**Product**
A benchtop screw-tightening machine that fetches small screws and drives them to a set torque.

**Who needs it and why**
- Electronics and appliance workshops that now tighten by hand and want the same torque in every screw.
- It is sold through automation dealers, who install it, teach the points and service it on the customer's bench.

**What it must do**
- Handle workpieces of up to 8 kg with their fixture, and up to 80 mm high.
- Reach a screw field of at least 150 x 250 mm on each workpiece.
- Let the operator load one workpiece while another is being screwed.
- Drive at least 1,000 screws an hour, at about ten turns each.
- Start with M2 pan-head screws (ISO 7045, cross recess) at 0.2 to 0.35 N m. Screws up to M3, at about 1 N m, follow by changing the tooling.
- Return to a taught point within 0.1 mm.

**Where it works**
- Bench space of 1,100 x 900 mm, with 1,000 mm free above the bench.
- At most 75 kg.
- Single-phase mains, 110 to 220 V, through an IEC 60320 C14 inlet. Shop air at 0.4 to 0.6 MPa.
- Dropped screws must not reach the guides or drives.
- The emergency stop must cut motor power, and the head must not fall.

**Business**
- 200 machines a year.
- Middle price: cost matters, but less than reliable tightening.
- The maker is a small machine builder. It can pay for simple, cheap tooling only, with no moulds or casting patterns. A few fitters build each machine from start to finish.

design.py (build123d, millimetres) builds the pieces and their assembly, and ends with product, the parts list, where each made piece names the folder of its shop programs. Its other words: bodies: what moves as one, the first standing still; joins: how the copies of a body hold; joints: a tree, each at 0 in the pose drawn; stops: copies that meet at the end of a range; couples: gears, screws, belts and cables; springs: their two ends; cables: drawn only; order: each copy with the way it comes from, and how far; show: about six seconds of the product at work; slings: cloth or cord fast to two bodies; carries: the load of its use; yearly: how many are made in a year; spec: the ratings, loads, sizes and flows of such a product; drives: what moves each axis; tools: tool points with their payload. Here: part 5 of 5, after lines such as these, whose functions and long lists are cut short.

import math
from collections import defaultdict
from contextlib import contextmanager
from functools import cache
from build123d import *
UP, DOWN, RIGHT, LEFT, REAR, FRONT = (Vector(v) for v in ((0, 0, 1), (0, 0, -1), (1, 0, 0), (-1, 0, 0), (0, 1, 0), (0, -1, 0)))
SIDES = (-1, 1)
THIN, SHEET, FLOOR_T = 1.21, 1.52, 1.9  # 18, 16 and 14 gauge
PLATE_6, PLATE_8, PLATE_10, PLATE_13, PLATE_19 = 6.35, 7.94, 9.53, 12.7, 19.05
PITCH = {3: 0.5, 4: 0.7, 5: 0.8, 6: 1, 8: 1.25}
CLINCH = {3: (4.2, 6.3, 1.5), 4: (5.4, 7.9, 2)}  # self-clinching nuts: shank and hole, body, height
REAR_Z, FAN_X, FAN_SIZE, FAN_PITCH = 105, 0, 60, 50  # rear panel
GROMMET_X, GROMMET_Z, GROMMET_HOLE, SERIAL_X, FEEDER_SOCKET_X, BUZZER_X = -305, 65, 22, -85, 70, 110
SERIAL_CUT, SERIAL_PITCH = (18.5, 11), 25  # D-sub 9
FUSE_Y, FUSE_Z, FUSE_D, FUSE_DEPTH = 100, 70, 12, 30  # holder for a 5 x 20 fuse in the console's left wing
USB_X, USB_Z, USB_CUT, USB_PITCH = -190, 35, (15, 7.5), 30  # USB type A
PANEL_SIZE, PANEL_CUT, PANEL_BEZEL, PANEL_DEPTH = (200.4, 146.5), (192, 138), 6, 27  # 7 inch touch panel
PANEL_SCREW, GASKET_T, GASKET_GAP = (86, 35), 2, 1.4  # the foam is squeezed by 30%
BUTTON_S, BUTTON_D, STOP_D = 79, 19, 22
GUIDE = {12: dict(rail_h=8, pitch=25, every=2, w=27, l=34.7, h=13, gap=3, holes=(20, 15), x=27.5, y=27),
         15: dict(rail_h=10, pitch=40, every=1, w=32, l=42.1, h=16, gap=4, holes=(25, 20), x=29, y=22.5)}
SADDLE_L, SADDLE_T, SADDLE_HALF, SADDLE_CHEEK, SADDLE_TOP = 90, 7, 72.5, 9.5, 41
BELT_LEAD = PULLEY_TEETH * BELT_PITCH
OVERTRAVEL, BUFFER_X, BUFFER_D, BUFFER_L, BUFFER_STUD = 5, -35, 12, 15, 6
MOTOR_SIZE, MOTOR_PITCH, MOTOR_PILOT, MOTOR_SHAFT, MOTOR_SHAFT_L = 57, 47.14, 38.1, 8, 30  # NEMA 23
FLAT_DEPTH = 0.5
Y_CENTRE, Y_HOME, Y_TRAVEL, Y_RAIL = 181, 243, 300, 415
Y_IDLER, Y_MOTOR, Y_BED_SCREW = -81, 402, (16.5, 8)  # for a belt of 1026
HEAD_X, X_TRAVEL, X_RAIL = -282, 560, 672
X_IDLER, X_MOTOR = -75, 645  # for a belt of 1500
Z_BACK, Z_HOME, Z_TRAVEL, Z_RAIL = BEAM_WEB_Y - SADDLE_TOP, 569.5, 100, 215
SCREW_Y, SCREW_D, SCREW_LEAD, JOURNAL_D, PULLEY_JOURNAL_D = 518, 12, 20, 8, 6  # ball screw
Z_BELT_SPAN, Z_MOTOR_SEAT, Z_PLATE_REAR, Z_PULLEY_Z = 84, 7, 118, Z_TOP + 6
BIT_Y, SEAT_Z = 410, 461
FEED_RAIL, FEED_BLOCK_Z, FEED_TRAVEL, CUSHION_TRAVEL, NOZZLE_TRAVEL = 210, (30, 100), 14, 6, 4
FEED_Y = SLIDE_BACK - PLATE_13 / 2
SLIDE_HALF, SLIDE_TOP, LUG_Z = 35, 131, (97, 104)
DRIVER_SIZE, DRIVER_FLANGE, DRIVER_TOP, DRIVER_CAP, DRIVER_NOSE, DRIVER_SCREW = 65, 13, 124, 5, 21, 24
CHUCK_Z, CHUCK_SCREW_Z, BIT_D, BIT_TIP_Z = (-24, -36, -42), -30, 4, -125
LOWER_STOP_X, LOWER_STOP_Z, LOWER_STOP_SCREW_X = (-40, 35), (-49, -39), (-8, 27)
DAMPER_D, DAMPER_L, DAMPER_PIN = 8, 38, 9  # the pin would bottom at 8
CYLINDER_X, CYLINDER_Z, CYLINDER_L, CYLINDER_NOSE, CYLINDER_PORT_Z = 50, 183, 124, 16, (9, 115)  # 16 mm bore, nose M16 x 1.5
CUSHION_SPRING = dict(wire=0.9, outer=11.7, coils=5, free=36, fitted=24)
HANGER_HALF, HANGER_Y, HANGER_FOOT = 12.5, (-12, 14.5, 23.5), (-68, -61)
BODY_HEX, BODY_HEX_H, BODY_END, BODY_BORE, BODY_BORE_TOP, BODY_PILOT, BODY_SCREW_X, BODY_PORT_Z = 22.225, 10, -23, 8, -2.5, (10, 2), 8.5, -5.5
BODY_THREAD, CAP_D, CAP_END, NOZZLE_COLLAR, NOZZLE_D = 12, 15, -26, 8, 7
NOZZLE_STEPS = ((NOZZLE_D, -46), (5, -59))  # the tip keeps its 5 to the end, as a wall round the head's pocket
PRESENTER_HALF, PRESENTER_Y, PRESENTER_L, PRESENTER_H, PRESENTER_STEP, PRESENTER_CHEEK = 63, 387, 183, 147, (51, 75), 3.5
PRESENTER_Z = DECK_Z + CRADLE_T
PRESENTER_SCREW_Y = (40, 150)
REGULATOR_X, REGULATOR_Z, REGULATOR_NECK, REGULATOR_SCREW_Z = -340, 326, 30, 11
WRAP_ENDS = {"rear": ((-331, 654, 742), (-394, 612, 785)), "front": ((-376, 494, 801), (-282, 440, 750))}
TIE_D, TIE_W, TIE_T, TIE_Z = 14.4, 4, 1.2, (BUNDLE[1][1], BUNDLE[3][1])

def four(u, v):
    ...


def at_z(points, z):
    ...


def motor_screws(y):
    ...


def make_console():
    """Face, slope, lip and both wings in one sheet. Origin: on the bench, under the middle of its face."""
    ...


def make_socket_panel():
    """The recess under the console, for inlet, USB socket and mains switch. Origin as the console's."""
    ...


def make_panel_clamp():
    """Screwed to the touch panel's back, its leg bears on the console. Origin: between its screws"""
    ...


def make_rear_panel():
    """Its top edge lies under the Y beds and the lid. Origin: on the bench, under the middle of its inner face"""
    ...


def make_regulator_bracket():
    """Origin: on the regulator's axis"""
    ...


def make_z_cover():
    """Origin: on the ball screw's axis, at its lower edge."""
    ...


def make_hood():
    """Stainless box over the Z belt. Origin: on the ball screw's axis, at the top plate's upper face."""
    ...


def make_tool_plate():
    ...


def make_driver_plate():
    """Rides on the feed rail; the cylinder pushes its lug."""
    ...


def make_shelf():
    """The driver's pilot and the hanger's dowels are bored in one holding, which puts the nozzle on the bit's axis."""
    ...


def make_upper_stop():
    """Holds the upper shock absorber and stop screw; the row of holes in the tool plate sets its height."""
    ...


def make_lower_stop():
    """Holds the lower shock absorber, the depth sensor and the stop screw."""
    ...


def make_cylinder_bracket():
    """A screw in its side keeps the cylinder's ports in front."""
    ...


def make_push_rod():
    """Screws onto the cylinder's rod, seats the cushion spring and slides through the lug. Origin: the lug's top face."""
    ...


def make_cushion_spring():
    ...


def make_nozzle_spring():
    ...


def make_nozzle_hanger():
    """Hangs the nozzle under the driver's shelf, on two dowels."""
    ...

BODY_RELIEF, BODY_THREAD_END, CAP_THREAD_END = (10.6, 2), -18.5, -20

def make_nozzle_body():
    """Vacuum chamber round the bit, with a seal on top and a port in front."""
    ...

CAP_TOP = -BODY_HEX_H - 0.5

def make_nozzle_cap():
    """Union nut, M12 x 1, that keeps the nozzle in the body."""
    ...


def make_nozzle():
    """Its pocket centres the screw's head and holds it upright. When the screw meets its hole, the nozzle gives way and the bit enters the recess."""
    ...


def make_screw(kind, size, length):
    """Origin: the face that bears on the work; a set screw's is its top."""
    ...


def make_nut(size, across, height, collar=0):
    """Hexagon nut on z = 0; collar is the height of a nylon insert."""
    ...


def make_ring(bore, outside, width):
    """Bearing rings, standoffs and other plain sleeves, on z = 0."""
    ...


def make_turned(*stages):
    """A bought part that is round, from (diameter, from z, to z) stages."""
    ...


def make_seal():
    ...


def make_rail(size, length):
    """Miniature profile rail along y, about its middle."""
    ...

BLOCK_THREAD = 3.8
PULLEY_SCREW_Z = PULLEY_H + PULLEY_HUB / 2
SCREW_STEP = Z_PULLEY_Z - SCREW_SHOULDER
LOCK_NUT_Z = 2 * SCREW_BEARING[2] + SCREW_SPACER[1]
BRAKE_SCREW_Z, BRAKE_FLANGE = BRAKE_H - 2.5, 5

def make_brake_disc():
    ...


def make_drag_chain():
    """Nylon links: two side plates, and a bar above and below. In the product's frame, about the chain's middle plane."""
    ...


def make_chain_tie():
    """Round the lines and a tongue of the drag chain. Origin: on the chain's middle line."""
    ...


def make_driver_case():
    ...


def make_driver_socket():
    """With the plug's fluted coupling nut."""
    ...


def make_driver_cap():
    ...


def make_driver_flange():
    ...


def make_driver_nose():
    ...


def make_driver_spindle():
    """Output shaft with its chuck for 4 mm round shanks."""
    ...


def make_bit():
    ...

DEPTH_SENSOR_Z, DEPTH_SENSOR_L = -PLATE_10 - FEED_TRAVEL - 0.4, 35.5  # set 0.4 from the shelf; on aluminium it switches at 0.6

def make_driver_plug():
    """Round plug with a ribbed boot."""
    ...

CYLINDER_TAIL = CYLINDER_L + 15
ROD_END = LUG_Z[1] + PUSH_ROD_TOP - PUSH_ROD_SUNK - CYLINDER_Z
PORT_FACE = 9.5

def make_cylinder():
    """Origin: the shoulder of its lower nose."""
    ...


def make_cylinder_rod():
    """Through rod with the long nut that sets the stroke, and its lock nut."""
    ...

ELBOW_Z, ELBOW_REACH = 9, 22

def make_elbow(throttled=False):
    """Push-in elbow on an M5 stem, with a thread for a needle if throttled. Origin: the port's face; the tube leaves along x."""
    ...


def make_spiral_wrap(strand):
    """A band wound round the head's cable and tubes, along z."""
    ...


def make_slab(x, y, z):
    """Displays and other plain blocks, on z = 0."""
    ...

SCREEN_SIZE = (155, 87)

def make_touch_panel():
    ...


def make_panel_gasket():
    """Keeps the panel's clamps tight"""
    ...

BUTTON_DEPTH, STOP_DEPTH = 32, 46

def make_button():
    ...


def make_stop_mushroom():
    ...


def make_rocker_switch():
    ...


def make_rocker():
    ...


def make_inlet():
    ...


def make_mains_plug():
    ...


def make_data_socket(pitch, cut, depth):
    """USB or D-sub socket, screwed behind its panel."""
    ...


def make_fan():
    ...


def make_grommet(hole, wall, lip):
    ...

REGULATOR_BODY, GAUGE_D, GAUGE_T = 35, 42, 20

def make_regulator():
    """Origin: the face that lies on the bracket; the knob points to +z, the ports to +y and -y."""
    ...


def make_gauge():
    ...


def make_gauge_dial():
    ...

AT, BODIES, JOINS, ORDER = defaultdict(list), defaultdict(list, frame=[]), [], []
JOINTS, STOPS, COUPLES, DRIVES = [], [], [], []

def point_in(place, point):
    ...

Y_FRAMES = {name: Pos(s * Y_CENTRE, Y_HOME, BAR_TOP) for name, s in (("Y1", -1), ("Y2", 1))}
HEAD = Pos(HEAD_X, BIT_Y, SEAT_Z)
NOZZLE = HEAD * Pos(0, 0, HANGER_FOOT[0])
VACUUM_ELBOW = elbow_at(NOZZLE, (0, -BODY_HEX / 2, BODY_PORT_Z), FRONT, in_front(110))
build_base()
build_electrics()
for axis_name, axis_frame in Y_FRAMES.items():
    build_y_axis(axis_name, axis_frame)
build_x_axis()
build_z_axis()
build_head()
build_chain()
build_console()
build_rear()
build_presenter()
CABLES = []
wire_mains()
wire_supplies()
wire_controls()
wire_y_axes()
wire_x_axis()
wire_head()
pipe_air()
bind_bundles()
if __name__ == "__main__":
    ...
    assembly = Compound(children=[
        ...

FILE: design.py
        *[place * make_brake_disc() for place in AT["Z brake disc"]],  # Z brake disc
        *[place * make_z_cover() for place in AT["Z cover"]],  # Z cover
        *[place * make_hood() for place in AT["Hood"]],  # Hood
        *[place * make_tool_plate() for place in AT["Tool plate"]],  # Tool plate
        *[place * make_lower_stop() for place in AT["Lower stop"]],  # Lower stop
        *[place * make_upper_stop() for place in AT["Upper stop"]],  # Upper stop
        *[place * make_rail(15, FEED_RAIL) for place in AT["Rail 15x210"]],  # Rail 15x210
        *[place * make_turned((DAMPER_D, -DAMPER_PIN - DAMPER_L, -DAMPER_PIN), (2.5, -DAMPER_PIN, 0)) for place in AT["Shock absorber"]],  # Shock absorber
        *[place * make_nut(8, 13, 4) for place in AT["Damper nut M8"]],  # Damper nut M8
        *[place * make_turned(*[(7 - 2 * (k % 2), 1.5 * k - DEPTH_SENSOR_L, 1.5 * (k + 1) - DEPTH_SENSOR_L) for k in range(5)], (5, -28, 0)) for place in AT["Depth sensor"]],  # Depth sensor
        *[place * make_nut(5, 7, 2.5) for place in AT["Sensor nut"]],  # Sensor nut
        *[place * make_nozzle_body() for place in AT["Nozzle body"]],  # Nozzle body
        *[place * make_seal() for place in AT["Bit seal"]],  # Bit seal
        *[place * make_nozzle_spring() for place in AT["Nozzle spring"]],  # Nozzle spring
        *[place * make_nozzle() for place in AT["Nozzle"]],  # Nozzle
        *[place * make_nozzle_cap() for place in AT["Nozzle cap"]],  # Nozzle cap
        *[place * make_nozzle_hanger() for place in AT["Nozzle hanger"]],  # Nozzle hanger
        *[place * make_elbow() for place in AT["Vacuum elbow"]],  # Vacuum elbow
        *[place * make_shelf() for place in AT["Shelf"]],  # Shelf
        *[place * make_driver_plate() for place in AT["Driver plate"]],  # Driver plate
        *[place * make_driver_case() for place in AT["Driver case"]],  # Driver case
        *[place * make_driver_cap() for place in AT["Driver cap"]],  # Driver cap
        *[place * make_driver_flange() for place in AT["Driver flange"]],  # Driver flange
        *[place * make_driver_nose() for place in AT["Driver nose"]],  # Driver nose
        *[place * make_driver_socket() for place in AT["Driver socket"]],  # Driver socket
        *[place * make_driver_spindle() for place in AT["Driver spindle"]],  # Driver spindle
        *[place * make_bit() for place in AT["Bit"]],  # Bit
        *[place * make_driver_plug() for place in AT["Driver plug"]],  # Driver plug
        *[place * make_cylinder_bracket() for place in AT["Cylinder bracket"]],  # Cylinder bracket
        *[place * make_cylinder() for place in AT["Cylinder"]],  # Cylinder
        *[place * make_cylinder_rod() for place in AT["Cylinder rod"]],  # Cylinder rod
        *[place * make_nut(CYLINDER_NOSE, 20, 6) for place in AT["Cylinder nut"]],  # Cylinder nut
        *[place * make_nut(6, 10, 3) for place in AT["Jam nut M6"]],  # Jam nut M6
        *[place * make_push_rod() for place in AT["Push rod"]],  # Push rod
        *[place * make_cushion_spring() for place in AT["Cushion spring"]],  # Cushion spring
        *[place * make_nut(5, 8, 4.7, 1.5) for place in AT["Lock nut M5"]],  # Lock nut M5
        *[place * make_elbow(throttled=True) for place in AT["Speed controller"]],  # Speed controller
        *[place * make_turned((4, 11.5, 15), (9, 15, 18), (4, 18, 22), (7, 22, 26)) for place in AT["Speed controller screw"]],  # Speed controller screw
        *[place * make_drag_chain() for place in AT["Drag chain"]],  # Drag chain
        *[place * make_console() for place in AT["Console"]],  # Console
        *[place * make_socket_panel() for place in AT["Socket panel"]],  # Socket panel
        *[place * make_panel_gasket() for place in AT["Panel gasket"]],  # Panel gasket
        *[place * make_slab(*SCREEN_SIZE, 2.4) for place in AT["Touch screen"]],  # Touch screen
        *[place * make_touch_panel() for place in AT["Touch panel"]],  # Touch panel
        *[place * make_panel_clamp() for place in AT["Panel clamp"]],  # Panel clamp
        *[place * make_button() for place in AT["Push button"]],  # Push button
        *[place * make_nut(BUTTON_D, 22, 3) for place in AT["Button nut"]],  # Button nut
        *[place * make_turned((21, -STOP_DEPTH, -12), (STOP_D, -12, 0), (27, 0, 9)) for place in AT["Emergency stop"]],  # Emergency stop
        *[place * make_stop_mushroom() for place in AT["Emergency stop mushroom"]],  # Emergency stop mushroom
        *[place * make_nut(STOP_D, 27, 5) for place in AT["Panel nut M22"]],  # Panel nut M22
        *[place * make_inlet() for place in AT["Mains inlet"]],  # Mains inlet
        *[place * make_rocker_switch() for place in AT["Mains switch"]],  # Mains switch
        *[place * make_rocker() for place in AT["Mains switch rocker"]],  # Mains switch rocker
        *[place * make_data_socket(USB_PITCH, USB_CUT, 25) for place in AT["USB socket"]],  # USB socket
        *[place * make_mains_plug() for place in AT["Mains plug"]],  # Mains plug
        *[place * make_rear_panel() for place in AT["Rear panel"]],  # Rear panel
        *[place * make_fan() for place in AT["Fan"]],  # Fan
        *[place * make_data_socket(SERIAL_PITCH, SERIAL_CUT, 15) for place in AT["Serial socket"]],  # Serial socket
        *[place * make_turned((16, -12, 0), (19, 0, 2), (18, 2, 11), (14, 11, 24)) for place in AT["Feeder socket"]],  # Feeder socket
        *[place * make_turned((21, -30, -12), (22, -12, 0), (29, 0, 10)) for place in AT["Buzzer"]],  # Buzzer
        *[place * make_grommet(GROMMET_HOLE, SHEET, 2) for place in AT["Grommet"]],  # Grommet
        *[place * make_turned((10.5, -FUSE_DEPTH, -12), (FUSE_D, -12, 0), (15, 0, 3), (12.5, 3, 11)) for place in AT["Fuse holder"]],  # Fuse holder
        *[place * make_nut(FUSE_D, 14, 4) for place in AT["Panel nut M12"]],  # Panel nut M12
        *[place * make_nut(16, 19, 3) for place in AT["Panel nut M16"]],  # Panel nut M16
        *[place * make_regulator_bracket() for place in AT["Regulator bracket"]],  # Regulator bracket
        *[place * make_regulator() for place in AT["Regulator"]],  # Regulator
        *[place * make_gauge() for place in AT["Gauge"]],  # Gauge
        *[place * make_gauge_dial() for place in AT["Gauge dial"]],  # Gauge dial
        *[place * make_nut(REGULATOR_NECK, 34, 6) for place in AT["Regulator nut"]],  # Regulator nut
        *[place * make_elbow() for place in AT["Air elbow"]],  # Air elbow
        *[place * make_spiral_wrap("rear") for place in AT["Spiral wrap rear"]],  # Spiral wrap rear
        *[place * make_spiral_wrap("front") for place in AT["Spiral wrap front"]],  # Spiral wrap front
        *[place * make_ring(TIE_D, TIE_D + 2 * TIE_T, TIE_W) for place in AT["Cable tie"]],  # Cable tie
        *[place * make_chain_tie() for place in AT["Chain tie"]],  # Chain tie
        *[place * make_screw("Button", 3, 6) for place in AT["Button screw M3x6"]],  # Button screw M3x6
        *[place * make_screw("Button", 4, 10) for place in AT["Button screw M4x10"]],  # Button screw M4x10
        *[place * make_screw("Button", 4, 16) for place in AT["Button screw M4x16"]],  # Button screw M4x16
        *[place * make_screw("Button", 4, 20) for place in AT["Button screw M4x20"]],  # Button screw M4x20
        *[place * make_screw("Button", 4, 6) for place in AT["Button screw M4x6, thread lock"]],  # Button screw M4x6, thread lock
        *[place * make_screw("Button", 4, 8) for place in AT["Button screw M4x8"]],  # Button screw M4x8
        *[place * make_screw("Button", 4, 8) for place in AT["Button screw M4x8, thread lock"]],  # Button screw M4x8, thread lock
        *[place * make_screw("Button", 5, 30) for place in AT["Button screw M5x30, thread lock"]],  # Button screw M5x30, thread lock
        *[place * make_screw("Cap", 3, 10) for place in AT["Cap screw M3x10"]],  # Cap screw M3x10
        *[place * make_screw("Cap", 3, 12) for place in AT["Cap screw M3x12"]],  # Cap screw M3x12
        *[place * make_screw("Cap", 3, 16) for place in AT["Cap screw M3x16"]],  # Cap screw M3x16
        *[place * make_screw("Cap", 3, 6) for place in AT["Cap screw M3x6, thread lock"]],  # Cap screw M3x6, thread lock
        *[place * make_screw("Cap", 3, 8) for place in AT["Cap screw M3x8"]],  # Cap screw M3x8
        *[place * make_screw("Cap", 4, 12) for place in AT["Cap screw M4x12"]],  # Cap screw M4x12
        *[place * make_screw("Cap", 4, 16) for place in AT["Cap screw M4x16"]],  # Cap screw M4x16
        *[place * make_screw("Cap", 4, 25) for place in AT["Cap screw M4x25"]],  # Cap screw M4x25
        *[place * make_screw("Cap", 4, 30) for place in AT["Cap screw M4x30"]],  # Cap screw M4x30
        *[place * make_screw("Cap", 5, 12) for place in AT["Cap screw M5x12"]],  # Cap screw M5x12
        *[place * make_screw("Cap", 6, 16) for place in AT["Cap screw M6x16"]],  # Cap screw M6x16
        *[place * make_screw("Pan", 3, 12) for place in AT["Pan screw M3x12"]],  # Pan screw M3x12
        *[place * make_screw("Pan", 3, 6) for place in AT["Pan screw M3x6"]],  # Pan screw M3x6
        *[place * make_screw("Pan", 4, 16) for place in AT["Pan screw M4x16"]],  # Pan screw M4x16
        *[place * make_screw("Pan", 4, 20) for place in AT["Pan screw M4x20"]],  # Pan screw M4x20
        *[place * make_screw("Pan", 4, 30) for place in AT["Pan screw M4x30"]],  # Pan screw M4x30
        *[place * make_screw("Set", 4, 5) for place in AT["Set screw M4x5"]],  # Set screw M4x5
        *[place * make_screw("Set", 4, 5) for place in AT["Set screw M4x5, thread lock"]],  # Set screw M4x5, thread lock
    ])


# ---------------------------------------------------------------- the product

def made(names, material, finish, **more):
    return {name: {"folder": name.lower().replace(" ", "_"), "material": material, "finish": finish, **more} for name in names}


def bought(name, finish, material, grams=None, threads=()):
    return {"bought": name, "finish": finish, "material": material, **({"grams": grams} if grams else {}), **({"threads": list(threads)} if threads else {})}


def male(d, z0, z1, pitch=None):
    return [{"male": True, "d": d, "pitch": pitch or PITCH[d], "from": [0, 0, z0], "to": [0, 0, z1]}]


def female(d, mouths, way, depth, pitch=None):
    """Tapped holes whose mouths look along way."""
    return [{"male": False, "d": d, "pitch": pitch or PITCH[d], "from": list(p), "to": list(Vector(p) - way * depth)} for p in mouths]


def nut(name, d, height, pitch, finish="zinc steel", material="steel"):
    return bought(name, finish, material, threads=female(d, [(0, 0, 0)], DOWN, height, pitch))


STANDARD = {"Cap": "ISO4762", "Button": "ISO7380", "Pan": "ISO7045", "Set": "ISO4026"}
GUIDES = {size: f"MGN{size} profile rail, size {size}, with preloaded MGN{size}C blocks" for size in GUIDE}
AXIS_MOTOR = "closed-loop stepper motor NEMA 23, 2 N m, 48 V 4 A, with 1000-line encoder, tapped flange and 30 mm shaft"
Z_MOTOR = "closed-loop stepper motor NEMA 23, 1.2 N m, 48 V 3 A, with 1000-line encoder, tapped flange and 30 mm shaft"
BALL_SCREW = "ball screw 1220, 12 mm with 20 mm lead, C7, with flanged nut"
IDLER = "toothed idler HTD 3M, 20 teeth, with two ball bearings, 5 mm bore"
BRAKE = "power-off brake 24 V 6 W, 0.4 N m"
DRIVER = "servo screwdriver 48 V 100 W, 0.1 to 3 N m, with planetary gear and encoder"
AIR_CYLINDER = "air cylinder, 16 mm bore, 50 mm stroke, through rod with stroke adjuster"
SPEED_CONTROLLER = "speed controller elbow M5 for 4 mm tube"
FEEDER = "automatic screw presenter 24 V 12 W, with counter"
TOUCH_PANEL = "7 inch touch panel 24 V 8 W, RS232 and USB"
EMERGENCY_STOP = "emergency stop button 22 mm, normally closed contact"
MAINS_SWITCH = "lit rocker switch, two-pole, 250 V 16 A"
AIR_REGULATOR = "air regulator 0.05 to 0.85 MPa with gauge"
BLACK, SILVER, WHITE = "black plastic", "aluminium", "white paint"
MOTOR_THREADS = female(5, at_z(motor_screws(0), 0), UP, 8)

PIECES = {
    **made(["Side rail left", "Side rail right", "Column left", "Column right", "Beam", "Y bed", "Z bed", "Y saddle", "X saddle", "Z saddle"], "aluminium 6063-T6", SILVER),
    **made(["Upper bar", "Lower bar", "Beam end plate", "Y end plate", "Table", "Idler yoke", "Belt block", "Nut holder", "Z top plate", "Z bottom plate",
            "Tool plate", "Driver plate", "Shelf", "Upper stop", "Lower stop", "Cylinder bracket", "Nozzle hanger", "Cradle", "Cradle bar", "Stop block"], "aluminium 6061-T6", SILVER),
    **made(["Centre deck", "Side deck"], "aluminium 6061-T6", WHITE),
    **made(["Console", "Socket panel", "Rear panel", "Z cover"], "steel DC01", WHITE),
    **made(["Beam cover", "Y strip"], "structural steel S355", WHITE),
    **made(["Floor", "Panel clamp", "Regulator bracket", "Belt keeper", "Home flag", "Bearing cap", "Chain bracket"], "steel DC01", "zinc steel"),
    **made(["Hood"], "stainless steel 304", "stainless steel"),
    **made(["Screw spacer", "Push rod", "Nozzle"], "stainless steel 303", "stainless steel"),
    **made(["Nozzle body"], "stainless steel 303", "stainless steel", threads=male(BODY_THREAD, -BODY_HEX_H - BODY_RELIEF[1], BODY_THREAD_END, 1)),
    **made(["Nozzle cap"], "stainless steel 303", "stainless steel", threads=female(BODY_THREAD, [(0, 0, CAP_TOP)], UP, CAP_TOP - CAP_THREAD_END, 1)),
    **made(["Cushion spring"], "spring steel", "blackened steel"),
    **made(["Nozzle spring"], "stainless steel 304", "stainless steel"),
    **made(["Trim strip"], "PVC", "#5b97dc plastic"),
    **made(["Controller board"], "FR4", "green"),
    **{name: {"bought": f"{STANDARD[name.split()[0]]} {name.split()[2].rstrip(',')}", "finish": "stainless steel"} for name in AT if " screw M" in name},
    "Dowel": {"bought": "ISO2338 4x10"},
    "Small dowel": {"bought": "ISO2338 3x10"},
    "Washer M5": {"bought": "ISO7089 M5"},
    "Board standoff": {"bought": "STANDOFF M3x10"},
    **{f"Clinch nut M{size}": {"bought": f"CLINCH M{size}"} for size in CLINCH},
    "Shaft nut M8, thread lock": {"bought": "ISO4035 M8x1"},
    "Damper nut M8": {"bought": "ISO4035 M8x1", "finish": "blackened steel"},
    "Jam nut M6": {"bought": "ISO4035 M6"},
    "Lock nut M5": {"bought": "ISO7040 M5"},
    "Brass nut M4": {"bought": "ISO4032 M4", "finish": "brass"},
    "Bit seal": {"bought": "ORING 4x1.5"},
    **{f"Screw bearing {ring} ring": {"bought": "BEARING 608"} for ring in ("inner", "outer")},
    **{f"Rail {size}x{length}": bought(GUIDES[size], "steel", "steel", round(length * {12: 0.65, 15: 1.06}[size]))
       for size, length in ((12, Y_RAIL), (12, Z_RAIL), (15, X_RAIL), (15, FEED_RAIL))},
    **{f"Block {size}": bought(GUIDES[size], "steel", "steel", grams, female(3, at_z(four(*(p / 2 for p in GUIDE[size]["holes"])), GUIDE[size]["h"]), UP, BLOCK_THREAD))
       for size, grams in ((12, 34), (15, 59))},
    "Axis motor": bought(AXIS_MOTOR, "black paint", "steel", 1150, MOTOR_THREADS),
    "Axis motor shaft": bought(AXIS_MOTOR, "steel", "steel"),
    "Z motor": bought(Z_MOTOR, "black paint", "steel", 800, MOTOR_THREADS),
    "Z motor shaft": bought(Z_MOTOR, "steel", "steel"),
    **{name: bought(f"toothed pulley HTD 3M, 20 teeth, {bore} mm bore", SILVER, "aluminium", threads=female(4, [(8, 0, PULLEY_SCREW_Z)], RIGHT, 8 - bore / 2 + FLAT_DEPTH))
       for name, bore in (("Pulley", MOTOR_SHAFT), ("Screw pulley", PULLEY_JOURNAL_D))},
    "Idler": bought(IDLER, SILVER, "aluminium"),
    "Idler race": bought(IDLER, "steel", "steel"),
    **{f"{axis} belt": bought(f"toothed belt HTD 3M, 3 mm pitch, 15 wide, {2 * span + BELT_LEAD} long", "black rubber", "rubber")
       for axis, span in (("X", X_MOTOR - X_IDLER), ("Y", Y_MOTOR - Y_IDLER), ("Z", Z_BELT_SPAN))},
    "Ball screw": bought(BALL_SCREW, "steel", "steel", threads=male(JOURNAL_D, LOCK_NUT_Z - 2, SCREW_STEP, 1)),
    "Ball nut": bought(BALL_SCREW, "steel", "steel"),
    "Z brake": bought(BRAKE, "blackened steel", "steel"),
    "Z brake disc": bought(BRAKE, "steel", "steel", threads=female(4, [(7, 0, BRAKE_SCREW_Z)], RIGHT, 3.5)),
    "Buffer": bought("polyurethane buffer 12 x 15, 90 Shore A, with M4 stud", "black rubber", "rubber", threads=male(4, 0, -BUFFER_STUD)),
    "Home sensor": bought("slotted optical home switch 24 V NPN", BLACK, "PBT", 3),
    "Drag chain": {**bought("drag chain 15 x 35, R50, 38 links, with a tie tongue at each end", BLACK, "PA6"), "flexible": True},
    "Driver case": bought(DRIVER, "#0a8fd0 paint", "aluminium", 950),
    "Driver cap": bought(DRIVER, "black paint", "aluminium", 40),
    "Driver flange": bought(DRIVER, "black paint", "aluminium", 130, female(4, at_z(four(DRIVER_SCREW, DRIVER_SCREW), 0), DOWN, 9)),
    "Driver nose": bought(DRIVER, "stainless steel", "steel"),
    "Driver socket": bought(DRIVER, "nickel", "brass", 15),
    "Driver spindle": bought(DRIVER, "stainless steel", "steel", threads=female(4, [(8, 0, CHUCK_SCREW_Z)], RIGHT, 6.4)),
    "Driver plug": bought(DRIVER, BLACK, "PA6", 20),
    "Bit": bought("cross-recess driver bit PH0, 4 mm round shank, 100 long", "steel", "steel"),
    "Cylinder": bought(AIR_CYLINDER, "stainless steel", "stainless steel", 110, male(CYLINDER_NOSE, 0, -17, 1.5) + male(CYLINDER_NOSE, CYLINDER_L, CYLINDER_TAIL, 1.5)
                       + female(5, [(0, -PORT_FACE, z) for z in CYLINDER_PORT_Z], FRONT, 5.5)),
    "Cylinder rod": bought(AIR_CYLINDER, "chrome", "steel", threads=male(6, ROD_END + 12, ROD_END)),
    "Cylinder nut": nut("cylinder nose nut M16 x 1.5", CYLINDER_NOSE, 6, 1.5),
    "Speed controller": bought(SPEED_CONTROLLER, BLACK, "PBT", threads=male(5, 0, -3.5) + female(4, [(0, 0, 15)], UP, 4, 0.5)),
    "Speed controller screw": bought(SPEED_CONTROLLER, "nickel", "brass", threads=male(4, 15, 11.5, 0.5)),
    "Vacuum elbow": bought("push-in elbow M5 for 6 mm tube, nickel-plated", "nickel", "brass", threads=male(5, 0, -3.5)),
    "Air elbow": bought("push-in elbow M5 for 6 mm tube", BLACK, "PBT", threads=male(5, 0, -3.5)),
    "Shock absorber": bought("shock absorber M8 x 1, drawn 1 mm short of the end of its stroke", "blackened steel", "steel", threads=male(DAMPER_D, -DAMPER_PIN, -DAMPER_PIN - DAMPER_L, 1)),
    "Depth sensor": bought("inductive proximity sensor M5 x 0.5, 1.5 mm range, 24 V NPN", BLACK, "steel", 4, male(5, -28, 0, 0.5)),
    "Lead plug": bought("keyed plug and socket, 3 pins, 2 A, with screw lugs", BLACK, "PA6"),
    "Sensor nut": nut("sensor nut M5 x 0.5", 5, 2.5, 0.5),
    "Presenter": bought(FEEDER, "#d5d7d9 paint", "steel", 2600, female(4, [(0, y, 0) for y in PRESENTER_SCREW_Y], DOWN, 8)),
    "Presenter cheek": bought(FEEDER, BLACK, "ABS"),
    "Presenter escapement": bought(FEEDER, "#8a8a7c paint", "steel", 200),
    "Presenter lid": bought(FEEDER, "clear", "PC"),
    "Presenter latch": bought(FEEDER, "dark grey plastic", "ABS"),
    "Presenter trimmer": bought(FEEDER, "zinc steel", "steel"),
    "Presenter eye": bought(FEEDER, "#35307a plastic", "ABS"),
    "Presenter keypad": bought(FEEDER, "#2673b8 plastic", "PC"),
    "Presenter display": bought(FEEDER, BLACK, "PC"),
    "Touch panel": bought(TOUCH_PANEL, BLACK, "ABS", 520, female(4, at_z(four(*PANEL_SCREW), -PANEL_DEPTH), DOWN, 8)),
    "Touch screen": bought(TOUCH_PANEL, "#bcc2e6 plastic", "glass"),
    "Panel gasket": bought("foam gasket 2 mm for the touch panel's bezel", "black rubber", "foam"),
    "Push button": bought("stainless push button 19 mm, 24 V, one contact", "stainless steel", "stainless steel", 22, male(BUTTON_D, 0, -16, 1)),
    "Button nut": nut("panel nut M19 x 1", BUTTON_D, 3, 1),
    "Emergency stop": bought(EMERGENCY_STOP, "#f0b428 plastic", "PA6", 35, male(STOP_D, 0, -12, 1)),
    "Emergency stop mushroom": bought(EMERGENCY_STOP, "#d0141e plastic", "PA6"),
    "Panel nut M22": nut("panel nut M22 x 1", STOP_D, 5, 1, BLACK, "PA6"),
    "Panel nut M16": nut("panel nut M16 x 1", 16, 3, 1),
    "Mains inlet": bought("IEC 60320 C14 inlet, snap-in", BLACK, "PA6"),
    "Fuse holder": bought("panel fuse holder with 6.3 A slow fuse, 250 V", BLACK, "PA6", threads=male(FUSE_D, 0, -12, 1)),
    "Panel nut M12": nut("panel nut M12 x 1", FUSE_D, 4, 1, BLACK, "PA6"),
    "Mains plug": bought("IEC 60320 C13 plug of the mains cord", BLACK, "PVC"),
    "Mains switch": bought(MAINS_SWITCH, BLACK, "PA6"),
    "Mains switch rocker": bought(MAINS_SWITCH, "#e01810 plastic", "PC"),
    "USB socket": bought("USB type A panel socket", "dark grey plastic", "PVC", threads=female(3, [(s * USB_PITCH / 2, 0, -SHEET) for s in SIDES], UP, 7)),
    "Serial socket": bought("D-sub 9 panel socket, RS232", "nickel", "PBT", threads=female(3, [(s * SERIAL_PITCH / 2, 0, -SHEET) for s in SIDES], UP, 7)),
    "Feeder socket": bought("GX16 panel socket with its plug, 4 pins", "nickel", "zinc", threads=male(16, 0, -12, 1)),
    "Buzzer": bought("panel buzzer with lamp 22 mm, 24 V 0.5 W", "#a01018 plastic", "PC", threads=male(22, 0, -12, 1)),
    "Fan": bought("fan 60 x 25, 24 V 2 W", BLACK, "PBT", threads=female(4, at_z(four(FAN_PITCH / 2, FAN_PITCH / 2), 0), UP, 10)),
    "Grommet": bought("split rubber grommet 22 mm", "black rubber", "rubber"),
    "Sensor grommet": bought("rubber grommet 10 mm", "black rubber", "rubber"),
    "Wall grommet": bought("rubber grommet 24 mm for a 3.5 mm wall", "black rubber", "rubber"),
    "Riser grommet": bought("rubber grommet 24 mm for a 7 mm wall", "black rubber", "rubber"),
    "Outlet grommet": bought("rubber grommet 30 mm for a 3.5 mm wall", "black rubber", "rubber"),
    "Cable bush": bought("rubber cable bush 21 mm", "black rubber", "rubber"),
    "Foot": bought("rubber foot 40 x 18 with M8 stud", "black rubber", "rubber", 45, male(8, 0, 16)),
    "Regulator": bought(AIR_REGULATOR, "black paint", "aluminium", 180, male(REGULATOR_NECK, 0, 10, 1.5)
                        + female(5, [(0, 27, -REGULATOR_BODY / 2)], REAR, 5.5) + female(5, [(0, -17, -REGULATOR_BODY / 2)], FRONT, 5.5)),
    "Gauge": bought(AIR_REGULATOR, "black paint", "steel", 50),
    "Gauge dial": bought(AIR_REGULATOR, "#c4c4d0 paint", "aluminium"),
    "Regulator nut": nut("panel nut M30 x 1.5", REGULATOR_NECK, 6, 1.5, BLACK, "PA6"),
    "Motor supply": bought("power supply 110 to 220 V to 48 V 7.3 A, 350 W, with mounting feet", SILVER, "aluminium", 760),
    "Control supply": bought("power supply 110 to 220 V to 24 V 4.5 A, 100 W, with mounting feet", SILVER, "aluminium", 340),
    "Stepper drive": bought("closed-loop stepper driver 24 to 60 V, 6 A peak, step and direction", "black paint", "aluminium", 280),
    "Spindle drive": bought("screwdriver servo driver 24 to 60 V, 10 A peak, with torque control and RS485", "dark grey paint", "aluminium", 700),
    "Brake chopper": bought("brake chopper 48 V with its 50 W resistor, clamps at 53 V", SILVER, "aluminium", 190),
    "Contactor": bought("contactor, coil 24 V 3 W, contacts 48 V 20 A", "light grey plastic", "PA6", 220),
    "Mains filter": bought("mains filter 250 V 10 A", "zinc steel", "steel", 110),
    "Terminal block": bought("covered terminal block 250 V 20 A, 3 poles", "dark grey plastic", "PA6", 50),
    "Mains duct": bought("cable trunking 20 x 20, 440 long", "light grey plastic", "PVC"),
    "Earth lug": bought("toothed earth ring terminal M4", "tin", "copper"),
    "Valve manifold": bought("manifold with a 5/2 and a 3/2 solenoid valve, 24 V 2.5 W, and silencers", SILVER, "aluminium", 380),
    "Vacuum ejector": bought("vacuum ejector with filter and vacuum switch 24 V", "light grey plastic", "PBT", 110),
    **{f"Spiral wrap {strand}": {**bought(f"spiral cable wrap 16 mm, {math.dist(*ends):.0f} long", BLACK, "HDPE"), "flexible": True} for strand, ends in WRAP_ENDS.items()},
    **{name: bought("cable tie 4 mm", BLACK, "PA6") for name in ("Cable tie", "Chain tie")},
}


def at_hole(x):
    return x - HEAD_X


# Soft limit: within KEEP_OUT of the middle the head is over the presenter, and the controller lets Z down no further than PICK_DROP.
# On the inner 24 of each table, screws can therefore be driven only in work that is 50 high or more.
KEEP_OUT = PRESENTER_HALF - LOWER_STOP_X[0] + 2
PICK_DROP = SEAT_Z + HANGER_FOOT[0] + NOZZLE_STEPS[-1][1] - (PRESENTER_Z + PRESENTER_STEP[1] + 3) - FEED_TRAVEL - 0.3
WORK_DROP = 88  # with the feed, the nozzle comes within 6 mm of the table


def drive_one_screw(table, x, y, turns):
    return [{"move": {"X": at_hole(0), table: y}, "seconds": 0.6},
            {"move": {"Z": PICK_DROP, "feed": FEED_TRAVEL}, "seconds": 0.3},
            {"move": {"Z": 0, "feed": 0}, "seconds": 0.3},
            {"move": {"X": at_hole(x)}, "seconds": 0.45},
            {"move": {"Z": WORK_DROP - 6, "feed": FEED_TRAVEL}, "seconds": 0.35},
            {"move": {"Z": WORK_DROP + 2, "cushion": 2, "spindle": 360 * turns, "nozzle": NOZZLE_TRAVEL - 1}, "seconds": 0.5, "steady": True},
            {"move": {"Z": WORK_DROP - 6, "cushion": 0, "nozzle": 0}, "seconds": 0.1},
            {"move": {"Z": 0, "feed": 0}, "seconds": 0.3}]


product = {
    "name": "Benchtop twin-table screw-driving gantry robot",
    "yearly": 200,
    "pieces": {name: PIECES[name] for name in AT},
    "bodies": dict(BODIES),
    "joins": JOINS,
    "joints": JOINTS,
    "stops": STOPS,
    "couples": COUPLES,
    "drives": DRIVES,
    "tools": [{"on": "Nozzle-1", "at": point_in(NOZZLE, (0, 0, NOZZLE_STEPS[-1][1])), "payload_kg": 0.01},
              *[{"on": f"Table-{k}", "at": point_in(place, (0, 0, SADDLE_TOP + PLATE_10)), "payload_kg": 8} for k, place in enumerate(Y_FRAMES.values(), 1)]],
    "springs": [{"copy": "Cushion spring-1", "from": ["driver slide", point_in(HEAD, (CYLINDER_X, FEED_Y, LUG_Z[1]))],
                 "to": ["feed rod", point_in(HEAD, (CYLINDER_X, FEED_Y, LUG_Z[1] + CUSHION_SPRING["fitted"]))]},
                {"copy": "Nozzle spring-1", "from": ["nozzle", point_in(NOZZLE, (0, 0, BODY_END + NOZZLE_COLLAR))],
                 "to": ["driver slide", point_in(NOZZLE, (0, 0, BODY_BORE_TOP))]}],
    "slings": [["Drag chain-1", "frame", "X carriage"]],  # it rolls over on the beam and is never taut

    # Mains, 110 to 220 V, 5 A at most: inlet, 6.3 A fuse and 10 A filter side by side; then through the duct to the two-pole switch, terminal block and
    #   both supplies, in 1 mm2 wires with insulated push-on ends at the console. Floor, console and rear panel have an earth bolt each; the frame is earthed
    #   through the floor and the bars
    # 48 V, 7.3 A, from the motor supply through the contactor, from drive to drive and on to the brake chopper, in 1 mm2 wires:
    #   the chopper takes what braking gives back (2 J a stop) at 53 V, under the drives' 60 V, also with the contactor open
    #   X, Y1 and Y2 motors (4 A) and Z motor (3 A): a 6 A stepper drive each, by a 6 mm cable of 4 x 0.75 mm2; each encoder by a 5 mm cable to the same drive
    #   step, direction, enable and alarm: a 5 mm cable from the board to each stepper drive
    #   screwdriver (6.5 A at peak) and its encoder: the 10 A spindle drive, by the green 8 mm cable
    #   run, reverse, torque reached, fault and RS485: a 5 mm cable from the board to the spindle drive; over RS485 the board sets each screw's torque, speeds
    #     and angle as entered on the touch panel, and reads the result
    # 24 V, 4.5 A, from the control supply to the board and its 3 A fuse; the board makes 5 V (0.5 A) and 3.3 V from it:
    #   Z brake (0.25 A): a low-side switch, socket "brake", 3.5 mm cable; it closes when the power goes
    #   feed valve, vacuum valve (0.1 A each), buzzer: a low-side switch each, sockets "air" and "buzzer", wire pairs; fan: socket "fan", wire pair
    #   four home sensors and the depth sensor: an opto input each, sockets "X home", "Y1 home", "Y2 home", "Z home" and "depth", 3 mm cables
    #   vacuum switch: an opto input, socket "air", three wires
    #   six buttons: an opto input each, sockets "left start" and "buttons", wire pairs
    #   touch panel (0.35 A, RS232) and presenter (0.5 A, ready signal): sockets "panel" and "presenter"
    #   emergency stop: it feeds contactor coil (0.13 A), Z brake and feed valve, so that it cuts the 48 V, brakes Z and lifts the driver; an opto input reads it
    # Air, 0.4 to 0.6 MPa, by the user's hose to the regulator's lower elbow: regulator, manifold, two 4 mm tubes to the cylinder; ejector, 6 mm tube to the nozzle.
    "cables": CABLES,
    # For service on the bench, three screws from above free the lid over board and drives; the console comes off to reach the mains parts, the rear panel
    # for the Y motors; the beam cover slides out sideways.
    "order": ORDER,
    "carries": [{"on": [f"Table-{k}"], "newtons": 180} for k in (1, 2)],
    "show": [*drive_one_screw("Y1", -Y_CENTRE, 200, 4), *drive_one_screw("Y2", KEEP_OUT, 200, 8),
             {"move": {"X": 0, "Y1": 0, "Y2": 0}, "seconds": 0.9}],
    "spec": {"grams": 65000, "volts": 220, "watts": 450,
             # the nozzle's passage lies 0.8 bar under the air outside, not over it
             "flows": [{"of": "air", "bar": 0.8, "in": point_in(NOZZLE, (0, 0, NOZZLE_STEPS[-1][1] + 0.5)), "out": point_in(VACUUM_ELBOW, (ELBOW_REACH - 2, 0, ELBOW_Z))}]},
}
